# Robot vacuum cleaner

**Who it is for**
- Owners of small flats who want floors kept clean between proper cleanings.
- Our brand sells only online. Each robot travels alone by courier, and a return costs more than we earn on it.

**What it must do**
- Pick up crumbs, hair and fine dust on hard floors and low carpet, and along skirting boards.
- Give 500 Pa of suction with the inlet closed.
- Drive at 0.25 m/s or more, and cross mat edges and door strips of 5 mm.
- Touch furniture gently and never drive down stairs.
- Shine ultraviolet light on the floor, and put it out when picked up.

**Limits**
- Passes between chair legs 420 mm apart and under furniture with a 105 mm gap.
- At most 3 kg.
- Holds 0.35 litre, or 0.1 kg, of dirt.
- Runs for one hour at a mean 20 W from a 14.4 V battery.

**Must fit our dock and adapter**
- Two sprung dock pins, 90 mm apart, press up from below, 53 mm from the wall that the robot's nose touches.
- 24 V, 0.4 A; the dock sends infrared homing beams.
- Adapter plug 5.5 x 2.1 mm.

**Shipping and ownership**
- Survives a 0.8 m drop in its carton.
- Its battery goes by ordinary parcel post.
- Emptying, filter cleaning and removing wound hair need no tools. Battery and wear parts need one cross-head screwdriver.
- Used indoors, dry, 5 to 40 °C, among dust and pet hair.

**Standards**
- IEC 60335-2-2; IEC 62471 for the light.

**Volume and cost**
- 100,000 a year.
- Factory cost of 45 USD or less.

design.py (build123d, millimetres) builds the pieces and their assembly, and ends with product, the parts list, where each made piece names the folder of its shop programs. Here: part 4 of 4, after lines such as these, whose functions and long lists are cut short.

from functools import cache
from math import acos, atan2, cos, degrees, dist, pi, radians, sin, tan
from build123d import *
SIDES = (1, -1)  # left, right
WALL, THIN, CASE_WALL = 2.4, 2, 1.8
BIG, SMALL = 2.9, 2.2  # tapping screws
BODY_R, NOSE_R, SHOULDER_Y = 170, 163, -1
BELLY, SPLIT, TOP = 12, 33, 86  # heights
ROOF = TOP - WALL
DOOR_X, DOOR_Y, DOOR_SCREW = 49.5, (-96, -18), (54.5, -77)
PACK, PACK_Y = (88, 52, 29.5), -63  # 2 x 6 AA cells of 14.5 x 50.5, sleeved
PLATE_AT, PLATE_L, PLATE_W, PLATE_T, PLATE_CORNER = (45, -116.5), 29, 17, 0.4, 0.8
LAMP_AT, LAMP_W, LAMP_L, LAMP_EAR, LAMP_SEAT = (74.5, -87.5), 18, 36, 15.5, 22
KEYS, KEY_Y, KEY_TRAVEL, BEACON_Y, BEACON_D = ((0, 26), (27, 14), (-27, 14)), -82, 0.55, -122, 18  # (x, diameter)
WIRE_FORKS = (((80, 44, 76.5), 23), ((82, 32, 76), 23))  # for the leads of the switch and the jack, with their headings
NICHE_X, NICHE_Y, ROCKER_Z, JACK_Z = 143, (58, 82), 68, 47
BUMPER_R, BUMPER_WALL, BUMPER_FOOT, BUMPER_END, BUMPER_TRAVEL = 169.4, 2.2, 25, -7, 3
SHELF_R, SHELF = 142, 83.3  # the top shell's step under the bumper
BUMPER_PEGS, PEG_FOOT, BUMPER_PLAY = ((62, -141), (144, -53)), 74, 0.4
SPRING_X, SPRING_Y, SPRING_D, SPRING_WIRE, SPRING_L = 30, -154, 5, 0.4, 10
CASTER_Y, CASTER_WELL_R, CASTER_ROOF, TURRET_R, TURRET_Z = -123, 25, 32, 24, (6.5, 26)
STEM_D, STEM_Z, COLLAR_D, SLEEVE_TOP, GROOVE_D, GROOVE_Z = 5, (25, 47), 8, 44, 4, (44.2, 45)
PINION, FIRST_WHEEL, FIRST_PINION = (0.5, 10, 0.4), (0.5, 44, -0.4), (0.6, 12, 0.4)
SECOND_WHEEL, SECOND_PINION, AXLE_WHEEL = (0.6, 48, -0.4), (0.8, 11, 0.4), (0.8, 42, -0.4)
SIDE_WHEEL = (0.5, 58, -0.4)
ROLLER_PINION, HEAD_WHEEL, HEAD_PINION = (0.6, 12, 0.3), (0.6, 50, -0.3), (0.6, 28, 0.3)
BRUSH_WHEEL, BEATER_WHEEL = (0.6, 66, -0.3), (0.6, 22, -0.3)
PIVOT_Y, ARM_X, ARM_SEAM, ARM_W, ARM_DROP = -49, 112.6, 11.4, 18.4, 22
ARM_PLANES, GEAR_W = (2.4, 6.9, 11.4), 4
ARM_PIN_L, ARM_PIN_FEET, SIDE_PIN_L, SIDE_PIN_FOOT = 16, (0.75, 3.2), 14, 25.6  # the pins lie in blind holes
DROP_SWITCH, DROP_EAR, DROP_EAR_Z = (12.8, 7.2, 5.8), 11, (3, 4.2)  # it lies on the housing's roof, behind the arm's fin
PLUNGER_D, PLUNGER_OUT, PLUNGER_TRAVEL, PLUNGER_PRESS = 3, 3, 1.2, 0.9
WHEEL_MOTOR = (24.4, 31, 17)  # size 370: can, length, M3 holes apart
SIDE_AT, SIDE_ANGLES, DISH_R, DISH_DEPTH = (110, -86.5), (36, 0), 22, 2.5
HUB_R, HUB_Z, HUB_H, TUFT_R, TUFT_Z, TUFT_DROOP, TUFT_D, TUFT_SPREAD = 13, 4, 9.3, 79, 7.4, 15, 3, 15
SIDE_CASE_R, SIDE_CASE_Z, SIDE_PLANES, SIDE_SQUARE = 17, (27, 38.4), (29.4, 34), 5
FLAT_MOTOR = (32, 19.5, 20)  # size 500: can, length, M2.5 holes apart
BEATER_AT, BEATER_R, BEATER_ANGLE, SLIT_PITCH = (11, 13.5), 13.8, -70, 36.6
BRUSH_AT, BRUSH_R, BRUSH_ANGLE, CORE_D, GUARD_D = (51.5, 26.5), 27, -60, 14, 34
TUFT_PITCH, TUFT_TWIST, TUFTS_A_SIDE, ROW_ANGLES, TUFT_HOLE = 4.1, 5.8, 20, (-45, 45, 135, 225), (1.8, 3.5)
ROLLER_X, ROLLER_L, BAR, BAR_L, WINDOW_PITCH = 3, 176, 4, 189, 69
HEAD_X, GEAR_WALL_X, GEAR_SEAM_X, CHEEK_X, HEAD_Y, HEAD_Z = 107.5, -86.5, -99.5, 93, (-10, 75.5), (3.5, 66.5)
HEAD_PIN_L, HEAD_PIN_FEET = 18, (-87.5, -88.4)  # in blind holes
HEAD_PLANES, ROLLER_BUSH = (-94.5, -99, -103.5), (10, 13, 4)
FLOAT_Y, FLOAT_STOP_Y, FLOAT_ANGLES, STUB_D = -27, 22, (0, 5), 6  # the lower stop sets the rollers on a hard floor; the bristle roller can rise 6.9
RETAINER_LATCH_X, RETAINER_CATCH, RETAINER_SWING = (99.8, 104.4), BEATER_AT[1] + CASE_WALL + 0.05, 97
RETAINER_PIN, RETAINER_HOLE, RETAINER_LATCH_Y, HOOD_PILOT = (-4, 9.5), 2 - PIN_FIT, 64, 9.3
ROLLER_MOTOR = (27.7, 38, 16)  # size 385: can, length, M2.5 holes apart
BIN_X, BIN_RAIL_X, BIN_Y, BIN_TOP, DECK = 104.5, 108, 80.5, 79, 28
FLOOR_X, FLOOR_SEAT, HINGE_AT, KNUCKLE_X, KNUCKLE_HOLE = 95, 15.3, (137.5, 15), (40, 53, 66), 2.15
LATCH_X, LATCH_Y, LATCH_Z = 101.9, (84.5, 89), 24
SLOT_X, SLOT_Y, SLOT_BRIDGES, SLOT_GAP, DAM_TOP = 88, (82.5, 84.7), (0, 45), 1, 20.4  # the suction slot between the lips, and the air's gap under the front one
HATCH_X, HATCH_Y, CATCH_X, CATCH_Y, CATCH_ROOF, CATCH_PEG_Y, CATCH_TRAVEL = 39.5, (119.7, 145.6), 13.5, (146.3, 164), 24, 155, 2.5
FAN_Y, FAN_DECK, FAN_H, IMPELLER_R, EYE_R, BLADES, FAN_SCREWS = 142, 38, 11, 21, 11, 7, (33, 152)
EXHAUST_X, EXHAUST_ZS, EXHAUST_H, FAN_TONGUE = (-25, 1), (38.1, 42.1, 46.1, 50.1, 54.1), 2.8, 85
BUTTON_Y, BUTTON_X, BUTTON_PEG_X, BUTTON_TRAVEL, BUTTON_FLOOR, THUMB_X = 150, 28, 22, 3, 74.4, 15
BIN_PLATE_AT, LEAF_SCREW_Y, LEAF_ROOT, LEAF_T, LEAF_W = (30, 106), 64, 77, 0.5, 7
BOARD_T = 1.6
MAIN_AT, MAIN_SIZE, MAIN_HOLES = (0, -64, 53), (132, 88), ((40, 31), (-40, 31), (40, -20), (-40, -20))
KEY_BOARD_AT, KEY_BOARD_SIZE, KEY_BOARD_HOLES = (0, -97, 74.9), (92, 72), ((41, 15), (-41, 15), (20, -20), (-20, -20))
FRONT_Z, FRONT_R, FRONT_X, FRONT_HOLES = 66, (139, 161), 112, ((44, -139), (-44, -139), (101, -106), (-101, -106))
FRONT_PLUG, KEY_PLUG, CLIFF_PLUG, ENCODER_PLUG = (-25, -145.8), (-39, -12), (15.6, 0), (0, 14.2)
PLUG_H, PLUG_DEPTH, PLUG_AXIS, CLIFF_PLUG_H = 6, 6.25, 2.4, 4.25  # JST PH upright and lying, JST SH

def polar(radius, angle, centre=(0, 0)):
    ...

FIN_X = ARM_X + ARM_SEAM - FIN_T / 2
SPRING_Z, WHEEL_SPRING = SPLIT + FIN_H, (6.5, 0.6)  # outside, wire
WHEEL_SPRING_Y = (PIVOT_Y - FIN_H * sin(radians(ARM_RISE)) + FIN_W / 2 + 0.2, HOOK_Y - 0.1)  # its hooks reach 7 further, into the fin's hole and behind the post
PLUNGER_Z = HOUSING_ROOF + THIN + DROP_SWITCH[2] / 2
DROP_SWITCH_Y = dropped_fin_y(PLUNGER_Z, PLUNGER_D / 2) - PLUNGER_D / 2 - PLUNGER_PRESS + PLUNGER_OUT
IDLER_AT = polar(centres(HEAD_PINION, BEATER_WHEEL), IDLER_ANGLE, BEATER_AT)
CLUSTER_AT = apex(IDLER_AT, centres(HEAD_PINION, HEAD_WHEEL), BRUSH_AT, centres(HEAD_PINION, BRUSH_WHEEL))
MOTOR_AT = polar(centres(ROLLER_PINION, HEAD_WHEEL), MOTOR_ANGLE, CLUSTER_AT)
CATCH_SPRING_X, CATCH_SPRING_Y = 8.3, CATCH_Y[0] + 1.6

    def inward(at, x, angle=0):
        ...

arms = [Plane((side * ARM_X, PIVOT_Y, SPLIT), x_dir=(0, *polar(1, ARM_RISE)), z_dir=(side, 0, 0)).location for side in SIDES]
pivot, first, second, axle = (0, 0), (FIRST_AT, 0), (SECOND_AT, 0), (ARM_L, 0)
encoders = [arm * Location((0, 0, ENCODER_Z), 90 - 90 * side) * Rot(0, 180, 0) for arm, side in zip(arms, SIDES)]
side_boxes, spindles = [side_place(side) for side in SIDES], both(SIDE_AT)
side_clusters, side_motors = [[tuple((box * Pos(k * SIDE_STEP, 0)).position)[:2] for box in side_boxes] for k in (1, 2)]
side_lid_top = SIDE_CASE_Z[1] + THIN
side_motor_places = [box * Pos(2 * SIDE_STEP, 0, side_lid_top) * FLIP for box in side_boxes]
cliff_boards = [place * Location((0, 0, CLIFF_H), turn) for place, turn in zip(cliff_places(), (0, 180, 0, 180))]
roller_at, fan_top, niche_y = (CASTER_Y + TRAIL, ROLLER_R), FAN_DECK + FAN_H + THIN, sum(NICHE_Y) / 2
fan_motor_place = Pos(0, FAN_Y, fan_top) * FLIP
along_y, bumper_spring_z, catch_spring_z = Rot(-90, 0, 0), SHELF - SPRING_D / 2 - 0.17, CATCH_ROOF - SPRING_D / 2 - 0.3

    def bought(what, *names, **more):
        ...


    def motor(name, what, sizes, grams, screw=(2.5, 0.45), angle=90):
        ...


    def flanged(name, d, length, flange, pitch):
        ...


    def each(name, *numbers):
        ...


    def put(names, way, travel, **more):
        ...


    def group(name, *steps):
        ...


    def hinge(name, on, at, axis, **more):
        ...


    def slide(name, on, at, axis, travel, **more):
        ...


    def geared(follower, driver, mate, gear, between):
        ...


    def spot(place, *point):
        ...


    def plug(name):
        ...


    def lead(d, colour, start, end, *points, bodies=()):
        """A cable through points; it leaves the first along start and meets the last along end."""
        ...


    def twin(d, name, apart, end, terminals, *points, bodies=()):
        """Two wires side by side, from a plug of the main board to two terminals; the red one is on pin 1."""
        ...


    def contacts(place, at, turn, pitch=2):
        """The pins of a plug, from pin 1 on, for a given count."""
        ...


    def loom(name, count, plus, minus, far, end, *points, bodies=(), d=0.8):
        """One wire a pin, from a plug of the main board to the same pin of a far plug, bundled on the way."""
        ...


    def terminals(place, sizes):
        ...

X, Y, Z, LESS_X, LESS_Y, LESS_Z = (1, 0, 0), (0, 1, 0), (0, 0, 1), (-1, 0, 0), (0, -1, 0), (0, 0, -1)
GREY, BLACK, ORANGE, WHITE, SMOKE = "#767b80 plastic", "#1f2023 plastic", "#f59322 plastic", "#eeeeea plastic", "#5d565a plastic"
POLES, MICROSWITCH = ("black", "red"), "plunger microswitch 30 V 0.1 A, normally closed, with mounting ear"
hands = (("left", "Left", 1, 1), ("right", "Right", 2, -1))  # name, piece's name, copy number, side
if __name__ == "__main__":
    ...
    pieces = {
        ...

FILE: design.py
        **bought("TAPPING 2.9x9.5", "Cover screw", finish="blackened steel"), **bought("TAPPING 2.9x9.5", "Hood screw", "Brush screw", "Lip screw"),
        **bought("TAPPING 2.9x13", "Housing screw", "Side case screw"),
        **bought("TAPPING 2.2x6.5", "Cliff screw", "Lamp screw", "Leaf screw", "Switch screw"),
        **bought("TAPPING 2.2x9.5", "Gear cover screw"), **bought("TAPPING 2.2x13", "Arm screw"),
        **bought("ISO7045 M3x5", "Wheel motor screw"), **bought("ISO7045 M2.5x5", "Motor screw"), **bought("ISO4035 M8x1", "Jack nut"), **bought("DIN6799 4", "Stem clip"),
        **bought(f"ISO2338 2x{ARM_PIN_L}", "Arm pin"), **bought(f"ISO2338 2x{SIDE_PIN_L}", "Side pin"),
        **bought("knurled pin 2 x 14", "Retainer pin", finish="steel", material="steel"), **bought("knurled pin 2 x 26", "Hinge pin", finish="steel", material="steel"),
        **bought(f"ISO2338 3x{HEAD_PIN_L}", "Head pin"), **bought("ISO2338 3x26", "Caster axle"),
        **flanged("Bumper screw", BIG, 9.5, 9, 1.1), **flanged("Peg screw", SMALL, 6.5, 8, 0.8),
        **bought("sintered bronze bush 5 x 8 x 5, oil-filled", "Axle bush", "Gear bush", finish="bronze", material="sintered bronze", grams=1),
        **bought("sintered bronze bush 10 x 13 x 4, oil-filled", "Roller bush", finish="bronze", material="sintered bronze", grams=1.5),
        **motor("Wheel", "brushed DC motor 370, 12 V 3 W, 5500 rpm", WHEEL_MOTOR, (34, 18), (3, 0.5)), **motor("Side", "brushed DC motor 500, 12 V 1 W, 5600 rpm", FLAT_MOTOR, (31, 15)),
        **motor("Roller", "brushed DC motor 385, 14.4 V 7 W, 8800 rpm", ROLLER_MOTOR, (52, 28), angle=0), **motor("Fan", "brushed DC motor 500, 14.4 V 7.5 W, 14000 rpm", FLAT_MOTOR, (31, 15)),
        **bought("encoder magnet disc 14 x 2.5, 8 poles, 2 mm bore", "Encoder magnet", finish="dark grey plastic", material="ferrite", grams=1.5),
        **bought("NiMH battery pack 14.4 V 2000 mAh, 12 AA, with thermistor and thermal fuse", "Battery", finish="#2f8f4e plastic", material="PVC", grams=350),
        **bought("ultraviolet lamp module 12 to 18 V 1 W with inverter", "Ultraviolet lamp", finish="chrome", material="PC", grams=12),
        **bought(MICROSWITCH, "Drop switch", finish=BLACK, material="PA6", grams=1.2), **bought(MICROSWITCH, "Drop plunger", finish=WHITE, material="PA6", grams=0.07),
        **bought("slotted light barrier ITR9608", "Light barrier", finish=BLACK, material="PC", grams=0.7),
        **bought("SWITCH rocker", "Main switch"), **bought("JACK 5.5x2.1", "Charging jack"),
        **bought("pleated fine filter cassette 70 x 19 x 12, 110 cm2", "Fine filter", finish="white", material="card", grams=6),
        **bought("bundle of nylon filament 0.2 mm", "Side tuft", finish="#f2f4f2 plastic", material="nylon bristle", grams=0.5),
        **bought("nylon filament 0.15 mm, a row of 41 tufts", "Bristle row", finish="#3b2a24 plastic", material="nylon bristle", grams=2.5),
    }

    bodies = {
        "frame": ["Chassis-1"],
        "bumper": ["Bumper-1", "Bumper window-1", *each("Bumper screw", 1, 2, 3, 4)],
        "caster": ["Caster turret-1", "Caster stem-1", "Stem clip-1", "Caster axle-1"], "caster roller": ["Caster hub-1", "Caster tyre-1"],
        "head": ["Head hood-1", "Gear case-1", "Gear cover-1", "End cheek-1", "Roller motor-1", "Gear bush-1", *each("Hood screw", 1, 2, 3, 4),
                 *each("Gear cover screw", 1, 2, 3, 4, 5), *each("Motor screw", 7, 8), *each("Head pin", 1, 2), *each("Roller bush", 1, 2, 3, 4)],
        "retainer": ["Roller retainer-1", "Retainer pin-1"],
        "roller rotor": ["Roller rotor-1", "Roller pinion-1"], "head cluster": ["Head cluster-1"], "head idler": ["Head cluster-2"],
        "beater": ["Beater-1", "Roller bar-1", *each("Roller journal", 1, 3), "Beater gear-1"],
        "bristle roller": ["Brush core-1", "Roller bar-2", *each("Roller journal", 2, 4), "Brush gear-1", *each("Bristle row", 1, 2, 3, 4)],
        "bin": ["Bin shell-1", "Bin lid-1", "Filter frame-1", "Filter cloth-1", "Fine filter-1", "Filter hatch-1", "Fan base-1", "Fan scroll-1", "Fan motor-1", *each("Bin screw", 1, 2, 3, 4),
                *each("Fan screw", 1, 2), *each("Motor screw", 5, 6), *each("Hinge pin", 1, 2), *each("Contact plate", 3, 4), "Return spring-4"],
        "bin floor": ["Bin floor-1", "Bin gasket-1", "Front lip-1", "Bin lip-1", "Lip strip-1", *each("Lip screw", 1, 2, 3)],
        "bin button": ["Bin button-1", "Return spring-3", *each("Peg screw", 1, 2)], "hatch catch": ["Hatch catch-1", "Peg screw-3"],
        "fan": ["Fan rotor-1", "Impeller-1", "Impeller shroud-1"],
    }

    # Gear pins and bushes are pressed lightly, and lie trapped between blind ends, gears and hubs.
    joins = [
        *[[plate, "Chassis-1", "stake"] for plate in each("Contact plate", 1, 2)], *[[plate, "Bin lid-1", "stake"] for plate in each("Contact plate", 3, 4)],
        *[[window, "Chassis-1", "glue"] for window in each("Cliff window", 1, 2, 3, 4)], *[[barrier, "Front board-1", "solder"] for barrier in each("Light barrier", 1, 2)],
        ["Faceplate-1", "Top shell-1", "glue"], ["Beacon dome-1", "Top shell-1", "weld"], ["Main switch-1", "Top shell-1", "snap"], ["Bumper window-1", "Bumper-1", "weld"],
        ["Caster stem-1", "Caster turret-1", "press"], ["Stem clip-1", "Caster stem-1", "snap"], ["Caster axle-1", "Caster turret-1", "snap"], ["Caster tyre-1", "Caster hub-1", "overmould"],
        *[[copy, "Gear case-1", "press"] for copy in (*each("Head pin", 1, 2), *each("Roller bush", 1, 2))],
        ["Gear bush-1", "Gear cover-1", "press"], ["Retainer pin-1", "Roller retainer-1", "press"], ["Roller pinion-1", "Roller rotor-1", "press"],
        ["Beater-1", "Roller bar-1", "overmould"], ["Brush core-1", "Roller bar-2", "overmould"], *[[journal, f"Roller bar-{n}", "press"] for n in (1, 2) for journal in each("Roller journal", n, n + 2)],
        *[[row, "Brush core-1", "press"] for row in each("Bristle row", 1, 2, 3, 4)], *[[pin, "Bin shell-1", "press"] for pin in each("Hinge pin", 1, 2)],
        ["Bin gasket-1", "Bin floor-1", "glue"], ["Filter frame-1", "Bin shell-1", "press"], ["Filter cloth-1", "Filter frame-1", "weld"],
        ["Impeller-1", "Fan rotor-1", "press"], ["Impeller shroud-1", "Impeller-1", "weld"],
    ]

    joints = [
        slide("bumper", "frame", (0, BUMPER_PEGS[0][1], SHELF), Y, [0, BUMPER_TRAVEL]),
        hinge("caster", "frame", (0, CASTER_Y, SLEEVE_TOP - 6), Z), hinge("caster roller", "caster", (0, *roller_at), X),
        hinge("head", "frame", (0, FLOAT_Y, SPLIT), X, range=list(FLOAT_ANGLES), holds_by="load"),
        hinge("retainer", "head", (CHEEK_X + 7, *RETAINER_PIN), X, range=[-RETAINER_SWING, 0], lifted=True, after={"retainer latch": 5}, holds_by=["Roller retainer-1", "End cheek-1"]),
        hinge("bristle roller", "head", (ROLLER_X, *BRUSH_AT), X), hinge("beater", "head", (ROLLER_X, *BEATER_AT), X),
        hinge("head cluster", "head", (GEAR_SEAM_X, *CLUSTER_AT), X), hinge("head idler", "head", (HEAD_PLANES[0], *IDLER_AT), X), hinge("roller rotor", "head", (GEAR_WALL_X, *MOTOR_AT), X),
        slide("bin", "frame", (0, 100, SPLIT), Y, [0, 100], comes_out=True, after={"bin button": -BUTTON_TRAVEL}, holds_by=["Bin button-1", "Top shell-1"]),
        slide("bin button", "bin", (0, BUTTON_Y, BIN_TOP), Z, [-BUTTON_TRAVEL, 0]), slide("hatch catch", "bin", (0, CATCH_PEG_Y, CATCH_ROOF), Y, [0, CATCH_TRAVEL]),
        hinge("bin floor", "bin", (0, *HINGE_AT), X, range=[0, 70], lifted=True, after={"left latch": 6, "right latch": 6}, holds_by=["Bin floor-1", "Bin shell-1"]),
        hinge("fan", "bin", (0, FAN_Y, fan_top), Z),
    ]

    couples = [
        geared("head cluster", "bristle roller", HEAD_PINION, BRUSH_WHEEL, ["Head cluster-1", "Brush gear-1"]), geared("roller rotor", "head cluster", ROLLER_PINION, HEAD_WHEEL, ["Roller pinion-1", "Head cluster-1"]),
        geared("head idler", "head cluster", HEAD_WHEEL, HEAD_PINION, ["Head cluster-2", "Head cluster-1"]), geared("beater", "head idler", BEATER_WHEEL, HEAD_PINION, ["Beater gear-1", "Head cluster-2"]),
    ]

    # Motor torque x ratio x efficiency: wheel 4 mN m x 67 x 0.7, side brush 1.2 mN m x 34 x 0.8, rollers 6 mN m x 9.8 x 0.8, fan direct.
    # The wheels give 0.3 m/s. The 12 V motors are pulsed down from the pack's voltage.
    # The fan gives 569 Pa shut off, and 1.9 l/s at 370 Pa (nozzle 105, cloth 45, fine filter 90, passages and exhaust 130): 11 m/s under the front lip.
    drives = [{"joint": "bristle roller", "by": ["Roller motor-1", "Roller rotor-1"], "rated": 0.047, "peak": 0.25, "speed": 5400},
              {"joint": "fan", "by": ["Fan motor-1", "Fan rotor-1"], "rated": 0.0035, "peak": 0.015, "speed": 84000}]
    stops = [{"joint": "bumper", "at": at, "between": ["Bumper-1", "Top shell-1"]} for at in (0, BUMPER_TRAVEL)]
    stops += [{"joint": "head", "at": FLOAT_ANGLES[0], "between": ["End cheek-1", "Chassis-1"]}, {"joint": "head", "at": FLOAT_ANGLES[1], "between": ["End cheek-1", "Left wheel housing-1"]},
              {"joint": "bin", "at": 0, "between": ["Bin shell-1", "Top shell-1"]}]
    springs = [{"copy": "Return spring-3", "from": ["bin", [0, BUTTON_Y, BUTTON_FLOOR]], "to": ["bin button", [0, BUTTON_Y, BUTTON_FLOOR + SPRING_L]]},
               {"copy": "Return spring-4", "from": ["hatch catch", [CATCH_SPRING_X, CATCH_SPRING_Y, catch_spring_z]], "to": ["bin", [CATCH_SPRING_X, CATCH_SPRING_Y + SPRING_L, catch_spring_z]]}]
    limbs = [{"name": f"key {k}", "of": "Keypad-1", "box": [[x - d / 2 - 0.5, KEY_Y - d / 2 - 0.5, ROOF - 2.2], [x + d / 2 + 0.5, KEY_Y + d / 2 + 1.5, TOP + 4]],
              "at": [x, KEY_Y + d / 2 + 1.5, ROOF], "axis": list(X), "range": [0, round(degrees(KEY_TRAVEL / (d / 2 + 1.5)), 1)]} for k, (x, d) in enumerate(KEYS, 1)]
    limbs += [{"name": "retainer latch", "of": "Roller retainer-1", "box": [[RETAINER_LATCH_X[0] - 0.3, RETAINER_LATCH_Y - 1.5, HEAD_Z[0] + CASE_WALL + 0.3], [RETAINER_LATCH_X[1] + 0.3, RETAINER_LATCH_Y + 1, BEATER_AT[1] + 6]],
               "at": [RETAINER_LATCH_X[0], RETAINER_LATCH_Y - 0.5, HEAD_Z[0] + CASE_WALL], "axis": list(X), "range": [0, 5]}]
    followers, units = [], []

    for hand, Hand, n, side in hands:
        arm, out, back = arms[n - 1], (side, 0, 0), (-side, 0, 0)
        case, housing, tufts = f"{Hand} arm case-1", f"{Hand} wheel housing-1", each("Side tuft", *range(4 * n - 3, 4 * n + 1))
        pins, arm_screws, wheel_motor_screws = each("Arm pin", 2 * n - 1, 2 * n), each("Arm screw", *range(4 * n - 3, 4 * n + 1)), each("Wheel motor screw", 2 * n - 1, 2 * n)
        bodies |= {
            f"{hand} arm": [case, f"Arm lid-{n}", f"Wheel motor-{n}", f"Encoder board-{n}", *pins, *arm_screws, *wheel_motor_screws, *each("Axle bush", n, n + 2)],
            f"{hand} wheel": [f"Wheel axle-{n}", f"Axle gear-{n}", f"Wheel hub-{n}", f"Tyre-{n}"],
            f"{hand} second gear": [f"Second gear-{n}"], f"{hand} first gear": [f"First gear-{n}"], f"{hand} wheel rotor": [f"Wheel rotor-{n}", f"Motor pinion-{n}", f"Encoder magnet-{n}"],
            f"{hand} side brush": [f"Side gear-{n}", f"Side hub-{n}", f"Brush screw-{n}", *tufts],
            f"{hand} side cluster": [f"Side cluster-{n}"], f"{hand} side rotor": [f"Side rotor-{n}", f"Motor pinion-{n + 2}"], f"{hand} plunger": [f"Drop plunger-{n}"],
        }
        joins += [[a, b, "press"] for a, b in (
            *[(pin, case) for pin in pins], (f"Axle bush-{n}", case), (f"Axle bush-{n + 2}", f"Arm lid-{n}"), (f"Axle gear-{n}", f"Wheel axle-{n}"), (f"Wheel hub-{n}", f"Wheel axle-{n}"),
            (f"Tyre-{n}", f"Wheel hub-{n}"), (f"Motor pinion-{n}", f"Wheel rotor-{n}"), (f"Encoder magnet-{n}", f"Wheel rotor-{n}"), (f"Motor pinion-{n + 2}", f"Side rotor-{n}"),
            (f"Side pin-{n}", f"Side case-{n}"), *[(tuft, f"Side hub-{n}") for tuft in tufts])]
        joins += [[f"Encoder board-{n}", f"Wheel motor-{n}", "solder"], [f"Felt washer-{n}", "Chassis-1", "glue"]]
        joints += [
            hinge(f"{hand} arm", "frame", spot(arm, 0, 0, ARM_W / 2), X, range=[-ARM_DROP, 0], lifted=True),
            slide(f"{hand} plunger", "frame", (side * FIN_X, DROP_SWITCH_Y, PLUNGER_Z), Y, [0, PLUNGER_TRAVEL]),
            *[hinge(f"{hand} {name}", f"{hand} arm", spot(arm, *at, z), X) for name, at, z in (("wheel", axle, ARM_SEAM), ("second gear", second, ARM_SEAM), ("first gear", first, ARM_PLANES[1]), ("wheel rotor", pivot, 0))],
            *[hinge(f"{hand} side {name}", "frame", (*at[n - 1], z), Z) for name, at, z in (("brush", spindles, SIDE_CASE_Z[0]), ("cluster", side_clusters, SIDE_PLANES[1]), ("rotor", side_motors, side_lid_top))],
        ]
        couples += [
            geared(f"{hand} second gear", f"{hand} wheel", SECOND_PINION, AXLE_WHEEL, [f"Second gear-{n}", f"Axle gear-{n}"]),
            geared(f"{hand} first gear", f"{hand} second gear", FIRST_PINION, SECOND_WHEEL, [f"First gear-{n}", f"Second gear-{n}"]),
            geared(f"{hand} wheel rotor", f"{hand} first gear", PINION, FIRST_WHEEL, [f"Motor pinion-{n}", f"First gear-{n}"]),
            geared(f"{hand} side cluster", f"{hand} side brush", PINION, SIDE_WHEEL, [f"Side cluster-{n}", f"Side gear-{n}"]),
            geared(f"{hand} side rotor", f"{hand} side cluster", PINION, SIDE_WHEEL, [f"Motor pinion-{n + 2}", f"Side cluster-{n}"]),
        ]
        drives += [{"joint": f"{hand} wheel", "by": [f"Wheel motor-{n}", f"Wheel rotor-{n}"], "rated": 0.19, "peak": 0.8, "speed": 490},
                   {"joint": f"{hand} side brush", "by": [f"Side motor-{n}", f"Side rotor-{n}"], "rated": 0.032, "peak": 0.15, "speed": 1000}]
        followers += [{"joint": f"{hand} plunger", "between": [f"Drop plunger-{n}", case], "toward": -1}]
        stops += [{"joint": f"{hand} arm", "at": at, "between": [case, housing]} for at in (0, -ARM_DROP)]
        springs += [{"copy": f"Wheel spring-{n}", "from": [f"{hand} arm", [side * FIN_X, WHEEL_SPRING_Y[0], SPRING_Z]], "to": ["frame", [side * FIN_X, WHEEL_SPRING_Y[1], SPRING_Z]]},
                    {"copy": f"Return spring-{n}", "from": ["bumper", [side * SPRING_X, SPRING_Y, bumper_spring_z]], "to": ["frame", [side * SPRING_X, SPRING_Y + SPRING_L, bumper_spring_z]]}]
        limbs += [{"name": f"{hand} latch", "of": "Bin floor-1", "box": [[side * LATCH_X - 2, LATCH_Y[0] - 0.5, BELLY + THIN + 0.2], [side * LATCH_X + 2, LATCH_Y[1] + 0.5, DECK]],
                   "at": [side * (LATCH_X - 0.7), LATCH_Y[0], BELLY + THIN], "axis": [0, -side, 0], "range": [0, 6]}]
        units += [
            group(f"{hand} axle", f"Wheel axle-{n}", put(f"Axle gear-{n}", out, 30)), group(f"{hand} lid", f"Arm lid-{n}", put(f"Axle bush-{n + 2}", out, 10)),
            group(f"{hand} wheel", f"Wheel hub-{n}", put(f"Tyre-{n}", out, 22)),
            group(f"{hand} unit", case, put([f"Axle bush-{n}", *pins], out, 25), put([f"Wheel motor-{n}", f"Wheel rotor-{n}"], back, 20), put(wheel_motor_screws, out, 20), put(f"Motor pinion-{n}", out, 15),
                  put(f"First gear-{n}", out, 20), put(f"Second gear-{n}", out, 20), put(f"@{hand} axle", out, 20), put(f"@{hand} lid", out, 28), put(arm_screws, out, 15), put(f"@{hand} wheel", out, 20),
                  put(f"Encoder board-{n}", back, 12), put(f"Encoder magnet-{n}", back, 8)),
            group(f"{hand} side top", f"Side lid-{n}", put([f"Side motor-{n}", f"Side rotor-{n}"], Z, 12), put(each("Motor screw", 2 * n - 1, 2 * n), LESS_Z, 10), put(f"Motor pinion-{n + 2}", LESS_Z, 10)),
            group(f"{hand} side drive", f"Side case-{n}", put(f"Side pin-{n}", Z, 18), put(f"Side gear-{n}", Z, 35), put(f"Side cluster-{n}", Z, 15), put(f"@{hand} side top", Z, 12)),
            group(f"{hand} brush", f"Side hub-{n}", *[put(tuft, (Rot(0, 0, SIDE_ANGLES[n - 1] + 90 * k) * Rot(0, TUFT_DROOP, 0) * Pos(X)).position, 10) for k, tuft in enumerate(tufts)]),
        ]

    order = [
        *units,
        group("caster wheel", "Caster hub-1", put("Caster tyre-1", X, 15), put("Caster axle-1", X, 28)),
        group("caster", "Caster turret-1", put("Caster stem-1", Z, 12), put("@caster wheel", LESS_Z, 20)),
        group("beater", "Roller bar-1", put("Beater-1", X, 190), put("Roller journal-1", X, 10), put("Roller bush-3", X, 10), put("Roller journal-3", X, 10)),
        group("bristle roller", "Roller bar-2", put("Brush core-1", X, 190), *[put(f"Bristle row-{k + 1}", (0, *polar(1, BRUSH_ANGLE + row - 58)), 30) for k, row in enumerate(ROW_ANGLES)],
              put("Roller journal-2", X, 10), put("Roller bush-4", X, 10), put("Roller journal-4", X, 10)),
        group("gear cover", "Gear cover-1", put("Gear bush-1", X, 10)),
        group("head", "Gear case-1", put([*each("Roller bush", 1, 2), *each("Head pin", 1, 2)], LESS_X, 25), put("Head hood-1", X, 10), put(each("Hood screw", 1, 2), LESS_X, 25),
              put(["Roller motor-1", "Roller rotor-1"], X, 22), put(each("Motor screw", 7, 8), LESS_X, 22), put(["Roller pinion-1", "Beater gear-1"], LESS_X, 22), put("Head cluster-2", LESS_X, 20),
              put("Brush gear-1", LESS_X, 22), put("Head cluster-1", LESS_X, 15), put("@gear cover", LESS_X, 20), put(each("Gear cover screw", 1, 2, 3, 4, 5), LESS_X, 20),
              {"put": ["@beater", "@bristle roller"], "path": [[6, 0, 0], [0, 0, -60]]}, put("End cheek-1", X, 12), put(each("Hood screw", 3, 4), X, 22), put("Roller retainer-1", LESS_Z, 25), put("Retainer pin-1", X, 18)),
        group("impeller", "Impeller-1", put("Impeller shroud-1", LESS_Z, 6)),
        group("fan", "Fan scroll-1", put(["Fan motor-1", "Fan rotor-1"], Z, 15), put(each("Motor screw", 5, 6), LESS_Z, 18), put("@impeller", LESS_Z, 15)),
        group("filter", "Filter frame-1", put("Filter cloth-1", Z, 5)),
        group("bin floor", "Bin floor-1", put("Bin gasket-1", Z, 18), put("Front lip-1", LESS_Z, 5), put("Bin lip-1", LESS_Z, 12), put("Lip strip-1", LESS_Z, 12), put(each("Lip screw", 1, 2, 3), LESS_Z, 15)),
        group("bin lid", "Bin lid-1", put([*each("Contact plate", 3, 4), "Return spring-3"], Z, 12), put("Bin button-1", Z, 15), put(each("Peg screw", 1, 2), LESS_Z, 15)),
        group("catch", "Hatch catch-1", put("Return spring-4", Z, 8)),
        group("bin", "Bin shell-1", put("@filter", LESS_Z, 25), put("Filter hatch-1", LESS_Z, 25, turn={"at": [0, HATCH_Y[0], BELLY], "axis": list(X), "angle": -22}),
              put("@bin floor", LESS_Z, 20), put("Hinge pin-1", X, 60), put("Hinge pin-2", LESS_X, 60), put("@catch", LESS_Z, 20), put("Peg screw-3", Z, 60),
              put("Fine filter-1", Z, 60), put("Fan base-1", Z, 60), put("@fan", Z, 45), put(each("Fan screw", 1, 2), Z, 50), put("@bin lid", Z, 20), put(each("Bin screw", 1, 2, 3, 4), LESS_Z, 65)),
        group("bumper", "Bumper-1", put("Bumper window-1", LESS_Y, 70)),
        group("front board", "Front board-1", put(each("Light barrier", 1, 2), Z, 5)),
        group("top", "Top shell-1", put(["Beacon dome-1", "Keypad-1"], LESS_Z, 55), put("Key board-1", LESS_Z, 45), put(each("Board screw", 5, 6, 7, 8), LESS_Z, 45), put("Faceplate-1", Z, 12),
              put(["Main switch-1", "Charging jack-1"], X, 35), put("Jack nut-1", LESS_X, 12), put(each("Contact leaf", 1, 2), LESS_Z, 50), put(each("Leaf screw", 1, 2), LESS_Z, 50),
              put(each("Return spring", 1, 2), Z, 10), put("@bumper", Z, 65), put(each("Bumper screw", 1, 2, 3, 4), LESS_Z, 60),
              put("@front board", LESS_Z, 55), put(each("Board screw", 9, 10, 11, 12), LESS_Z, 50)),
        {"put": ["Chassis-1"]},
        put([*each("Contact plate", 1, 2), *each("Felt washer", 1, 2), *each("Cliff window", 1, 2, 3, 4), "@caster"], LESS_Z, 40), put("Stem clip-1", LESS_X, 10),
        put("Lamp window-1", Z, 30), put([*each("Cliff board", 1, 2, 3, 4), "Ultraviolet lamp-1"], Z, 25), put([*each("Cliff screw", 1, 2, 3, 4), *each("Lamp screw", 1, 2)], Z, 25),
        put(["@left side drive", "@right side drive"], Z, 40), put(each("Side case screw", 1, 2, 3, 4), Z, 35),
        put(["@head", "@left unit", "@right unit"], Z, 65), put(["Left wheel housing-1", "Right wheel housing-1"], Z, 45), put(each("Housing screw", *range(1, 9)), Z, 50),
        *[put([f"Drop switch-{n}", f"Drop plunger-{n}", f"Wheel spring-{n}"], Z, 20) for n in (1, 2)], put(each("Switch screw", 1, 2), Z, 15),
        put("Main board-1", Z, 25), put(each("Board screw", 1, 2, 3, 4), Z, 20),
        put("@bin", Y, 100), put("@top", Z, 65), put(["Left corner cap-1", "Right corner cap-1"], LESS_Z, 55), put(each("Shell screw", 1, 2, 3, 4, 5), LESS_Z, 70),
        put(["Left wheel cover-1", "Right wheel cover-1", "Battery-1"], LESS_Z, 40),
        put("Battery door-1", LESS_Z, 25, turn={"at": [0, DOOR_Y[1], BELLY], "axis": list(X), "angle": 24}), put(each("Cover screw", 1, 2, 3, 4, 5, 6), LESS_Z, 18),
        put(["@left brush", "@right brush"], LESS_Z, 10), put(each("Brush screw", 1, 2), LESS_Z, 15),
    ]

    # Rails:
    #   14.4 V, 1.5 A mean and 3 A peak: pack, keyed plug, 3 A fuse with a reverse diode, main switch, main board. The switch cuts every drive.
    #   24 V, 0.4 A: dock plates or jack, each through a diode, to the step-down charger (0.45 A, pulsed by the controller), which the pack's thermistor stops. It charges with the switch off too.
    #   3.3 V, 0.3 A peak: step-down converter, fed by the pack or the dock, for the STM32 controller and the sensors. It shuts off under 10.9 V.
    # Wheel motors: a DRV8870 bridge each, limited to 1 A; a loom of five wires carries the motor's leads and its Hall encoder's.
    # Rollers, side brushes and fan: a low-side MOSFET, a free-wheel diode and a shunt each; side brushes and fan also a resettable fuse; the fan through two leaves and the bin's plates.
    # Lamp: three MOSFETs in series, one worked by the controller and one by each drop switch.
    # Inputs: four cliff boards (three wires each, pulsed), two drop switches, the front board (nine wires) and the key board (seven).
    # Plugs: the switch, the roller motor, the lamp and the drop switches each have a series of their own, so that no lead fits where it does harm.
    # All leads to the top shell have loops, so that it lifts 90 off and their plugs can be reached; so have the fan's leads to the bin's lid. Plugs are drawn as their sockets alone
    pack_end, leaf_end, tab_x = PACK_Y + PACK[1] / 2, LEAF_SCREW_Y - 4, PLATE_AT[0] - PLATE_L / 2 + 1
    cables = [
        *[lead(1.4, colour, LESS_Z, LESS_Y, (x, plug("battery")[1], MAIN_AT[2] - PLUG_H - 1), (x, -22.5, 24.5), (x, -24, 19), (x, -28, 17), (x, -32, 19), (x, -33.3, 24), (x, -31.5, 34), (x, pack_end, 41))
          for x, colour in ((-2.5, "red"), (0, "white"), (2.5, "black"))],
        *twin(1.4, "switch", (0, 0, 0.8), X, [(NICHE_X - 17.1, niche_y + y, ROCKER_Z) for y in (-1.5, 1.5)], (15, -17, 71), (24, -5, 76), (50, -8, 76), (68, 0, 76), (62, 14, 76), (36, 16, 76),
              (26, 28, 76), (38, 40, 76), (62, 38, 76), WIRE_FORKS[0][0], (100, 54, 77), (116, 67, 71)),
        *twin(1.2, "jack", (0, 0, 0.7), X, [(NICHE_X - 13, niche_y + y, JACK_Z) for y in (-1.5, 1.5)], (28, -19, 68), (40, -14, 72), (64, -15, 72), (80, -4, 72), (72, 10, 72), (48, 10, 72),
              (40, 21, 72), (52, 30, 72), (68, 27, 73), WIRE_FORKS[1][0], (102, 42, 76.5), (114, 53, 69), (119, 65, 53)),
        *twin(1.2, "roller", (0.9, 0, 0), LESS_X, terminals(inward(MOTOR_AT, GEAR_WALL_X), ROLLER_MOTOR), (-27, -18, 69), (-27, -6, 66), (-30, 6, 57), bodies=["head"]),
        *[lead(1.2, colour, Z, Y, Vector(plug("fan")) + (side, 0, 0), (-15 + side, -17, 70), *[(x, y, 75 + 0.7 * side) for x, y in ((-23, -6), (-42, -2), (-50, 10), (-40, 20), (-14, 20), (-4, 30))],
               (side * 14, 42, 75), (side * 28, 50, 75), (side * BIN_PLATE_AT[0], leaf_end, LEAF_ROOT - 0.5)) for side, colour in zip(SIDES, POLES)],
        *[lead(1, colour, LESS_Z, Y, (side * BIN_PLATE_AT[0], BIN_PLATE_AT[1] + 13.5, BIN_TOP - WALL - PLATE_T),
               *[(side * x, y, z) for x, y, z in ((33, 119, 65), (38, 125, 50), (38, 138, 47), (37, 143, 60), (31, 134, 66), (20, 127, 68), (13.5, 133, 71.5))], terminal, bodies=["bin"] * 9)
          for side, colour, terminal in zip(SIDES, POLES, terminals(fan_motor_place, FLAT_MOTOR))],
        *[lead(1.2, colour, Z, LESS_Z, Vector(plug("plates")) + (side * 1.25, 0, 0), (24 + side * 1.25, -108.5, 67), (24 + side * 1.25, -114, 60), *way, (side * tab_x, PLATE_AT[1], BELLY + WALL + PLATE_T))
          for side, colour, way in ((1, "black", [(31, -116, 38)]), (-1, "red", [(12, -113, 42), (-20, -113, 41), (-31, -116, 31)]))],
        *twin(1, "lamp", (0, 0.7, 0), LESS_Z, [(LAMP_AT[0], LAMP_AT[1] + 12 + y, 26) for y in (1.5, -1.5)], (66, -65, 66), (72, -69, 58)),
        *loom("front", 9, 7, 8, contacts(Pos(0, 0, FRONT_Z), (FRONT_PLUG[0], FRONT_PLUG[1] + PLUG_DEPTH, BOARD_T + PLUG_AXIS), 180), LESS_Y,
              (-25, -93, 69), (-12, -80, 69), (2, -93, 69), (-7, -110, 68.5), (-23, -126, 69)),
        *loom("keys", 7, 1, 7, contacts(Pos(KEY_BOARD_AT), (KEY_PLUG[0] - PLUG_DEPTH, KEY_PLUG[1], BOARD_T + PLUG_AXIS), -90), X,
              (-63, -57, 73), (-75, -51, 77), (-85, -64, 77), (-77, -89, 78), (-62, -105, 79)),
    ]
    for hand, _, n, side in hands:
        flip = lambda *points: [(side * x, y, z) for x, y, z in points]
        nose_plug, cliff_plug = [contacts(cliff_boards[k], (*CLIFF_PLUG, BOARD_T + CLIFF_PLUG_H), -90, 1) for k in (n - 1, n + 1)]
        cables += [
            *loom(f"{hand} wheel", 5, 2, 4, contacts(encoders[n - 1], (0, ENCODER_PLUG[1] + PLUG_DEPTH, BOARD_T + PLUG_AXIS), 180), LESS_Z, *flip((69, -49, 71), (77, -49, 63)), bodies=[f"{hand} arm"], d=1),
            *loom(f"{hand} nose", 3, 1, 3, nose_plug, LESS_Z, *flip((43, -110, 68), (40, -126, 64), (36.5, -142, 51))),
            *loom(f"{hand} cliff", 3, 1, 3, cliff_plug, LESS_Z, *flip((69, -78, 68.5), (110, -76, 64), (134, -72, 54))),
            *twin(1, f"{hand} drop", (0, 0.7, 0), (side, 0, 0), flip(*[(FIN_X - DROP_SWITCH[0] / 2, DROP_SWITCH_Y + y, PLUNGER_Z) for y in (5, 2)]), *flip((68, -32, 68), (88, -32, 67), (104, -29, 63))),
            # The two side motors are alike and wired the opposite way round, so that both brushes sweep inward
            *twin(1, f"{hand} brush", (0, 0.7, 0), (side * 0.5, -0.7, -0.5), terminals(side_motor_places[n - 1], FLAT_MOTOR)[::side], *flip((66, -90, 66), (74, -98, 65.5))),
        ]

    product = {
        "name": "Robot vacuum cleaner", "yearly": 100000, "pieces": pieces, "bodies": bodies, "joins": joins, "joints": joints, "stops": stops, "couples": couples, "drives": drives,
        "springs": springs, "followers": followers, "limbs": limbs, "cables": cables, "order": order,
        "bends": [[f"Contact leaf-{n}", copy] for n in (1, 2) for copy in ("Bin lid-1", f"Contact plate-{n + 2}")] + [["Side tuft-6", "Right arm case-1"]],
        "rolls": {"along": list(LESS_Y), "wheels": [["left wheel", "Tyre-1"], ["right wheel", "Tyre-2"], ["caster roller", "Caster tyre-1"]]},
        "tools": [{"on": "Bin shell-1", "at": [0, 100, 50], "payload_kg": 0.1}],
        "show": [
            {"move": {"roll": 300, "left side brush": -1080, "right side brush": 1080, "bristle roller": -1800, "fan": -3600}, "seconds": 2.5, "steady": True},
            {"move": {"roll": 330, "bumper": BUMPER_TRAVEL, "head": FLOAT_ANGLES[1], "left side brush": -1260, "right side brush": 1260, "bristle roller": -2160, "fan": -4320}, "seconds": 0.5, "steady": True},
            {"move": {"roll": 150, "bumper": 0, "head": 0, "caster": 180, "left side brush": -1800, "right side brush": 1800, "bristle roller": -3240, "fan": -6480}, "seconds": 1.5},
            {"move": {"bin button": -BUTTON_TRAVEL}, "seconds": 0.3}, {"move": {"bin": 35}, "seconds": 0.8}, {"move": {"bin": 0}, "seconds": 0.7}, {"move": {"bin button": 0}, "seconds": 0.2},
            {"move": {"left arm": -ARM_DROP, "right arm": -ARM_DROP}, "seconds": 0.5}, {"move": {"left arm": 0, "right arm": 0}, "seconds": 0.5},
        ],
        "spec": {"grams": 2700, "size": [None, None, 94], "volts": 14.4, "watts": 21.5, "run_hours": 1,
                 "flows": [{"of": "air", "bar": 0.0057, "in": [SLOT_BRIDGES[1] / 2, sum(SLOT_Y) / 2, BELLY + THIN], "out": [EXHAUST_X[1] - 6, BODY_R - 2, EXHAUST_ZS[1] + EXHAUST_H / 2], "bore": 2}]},
    }
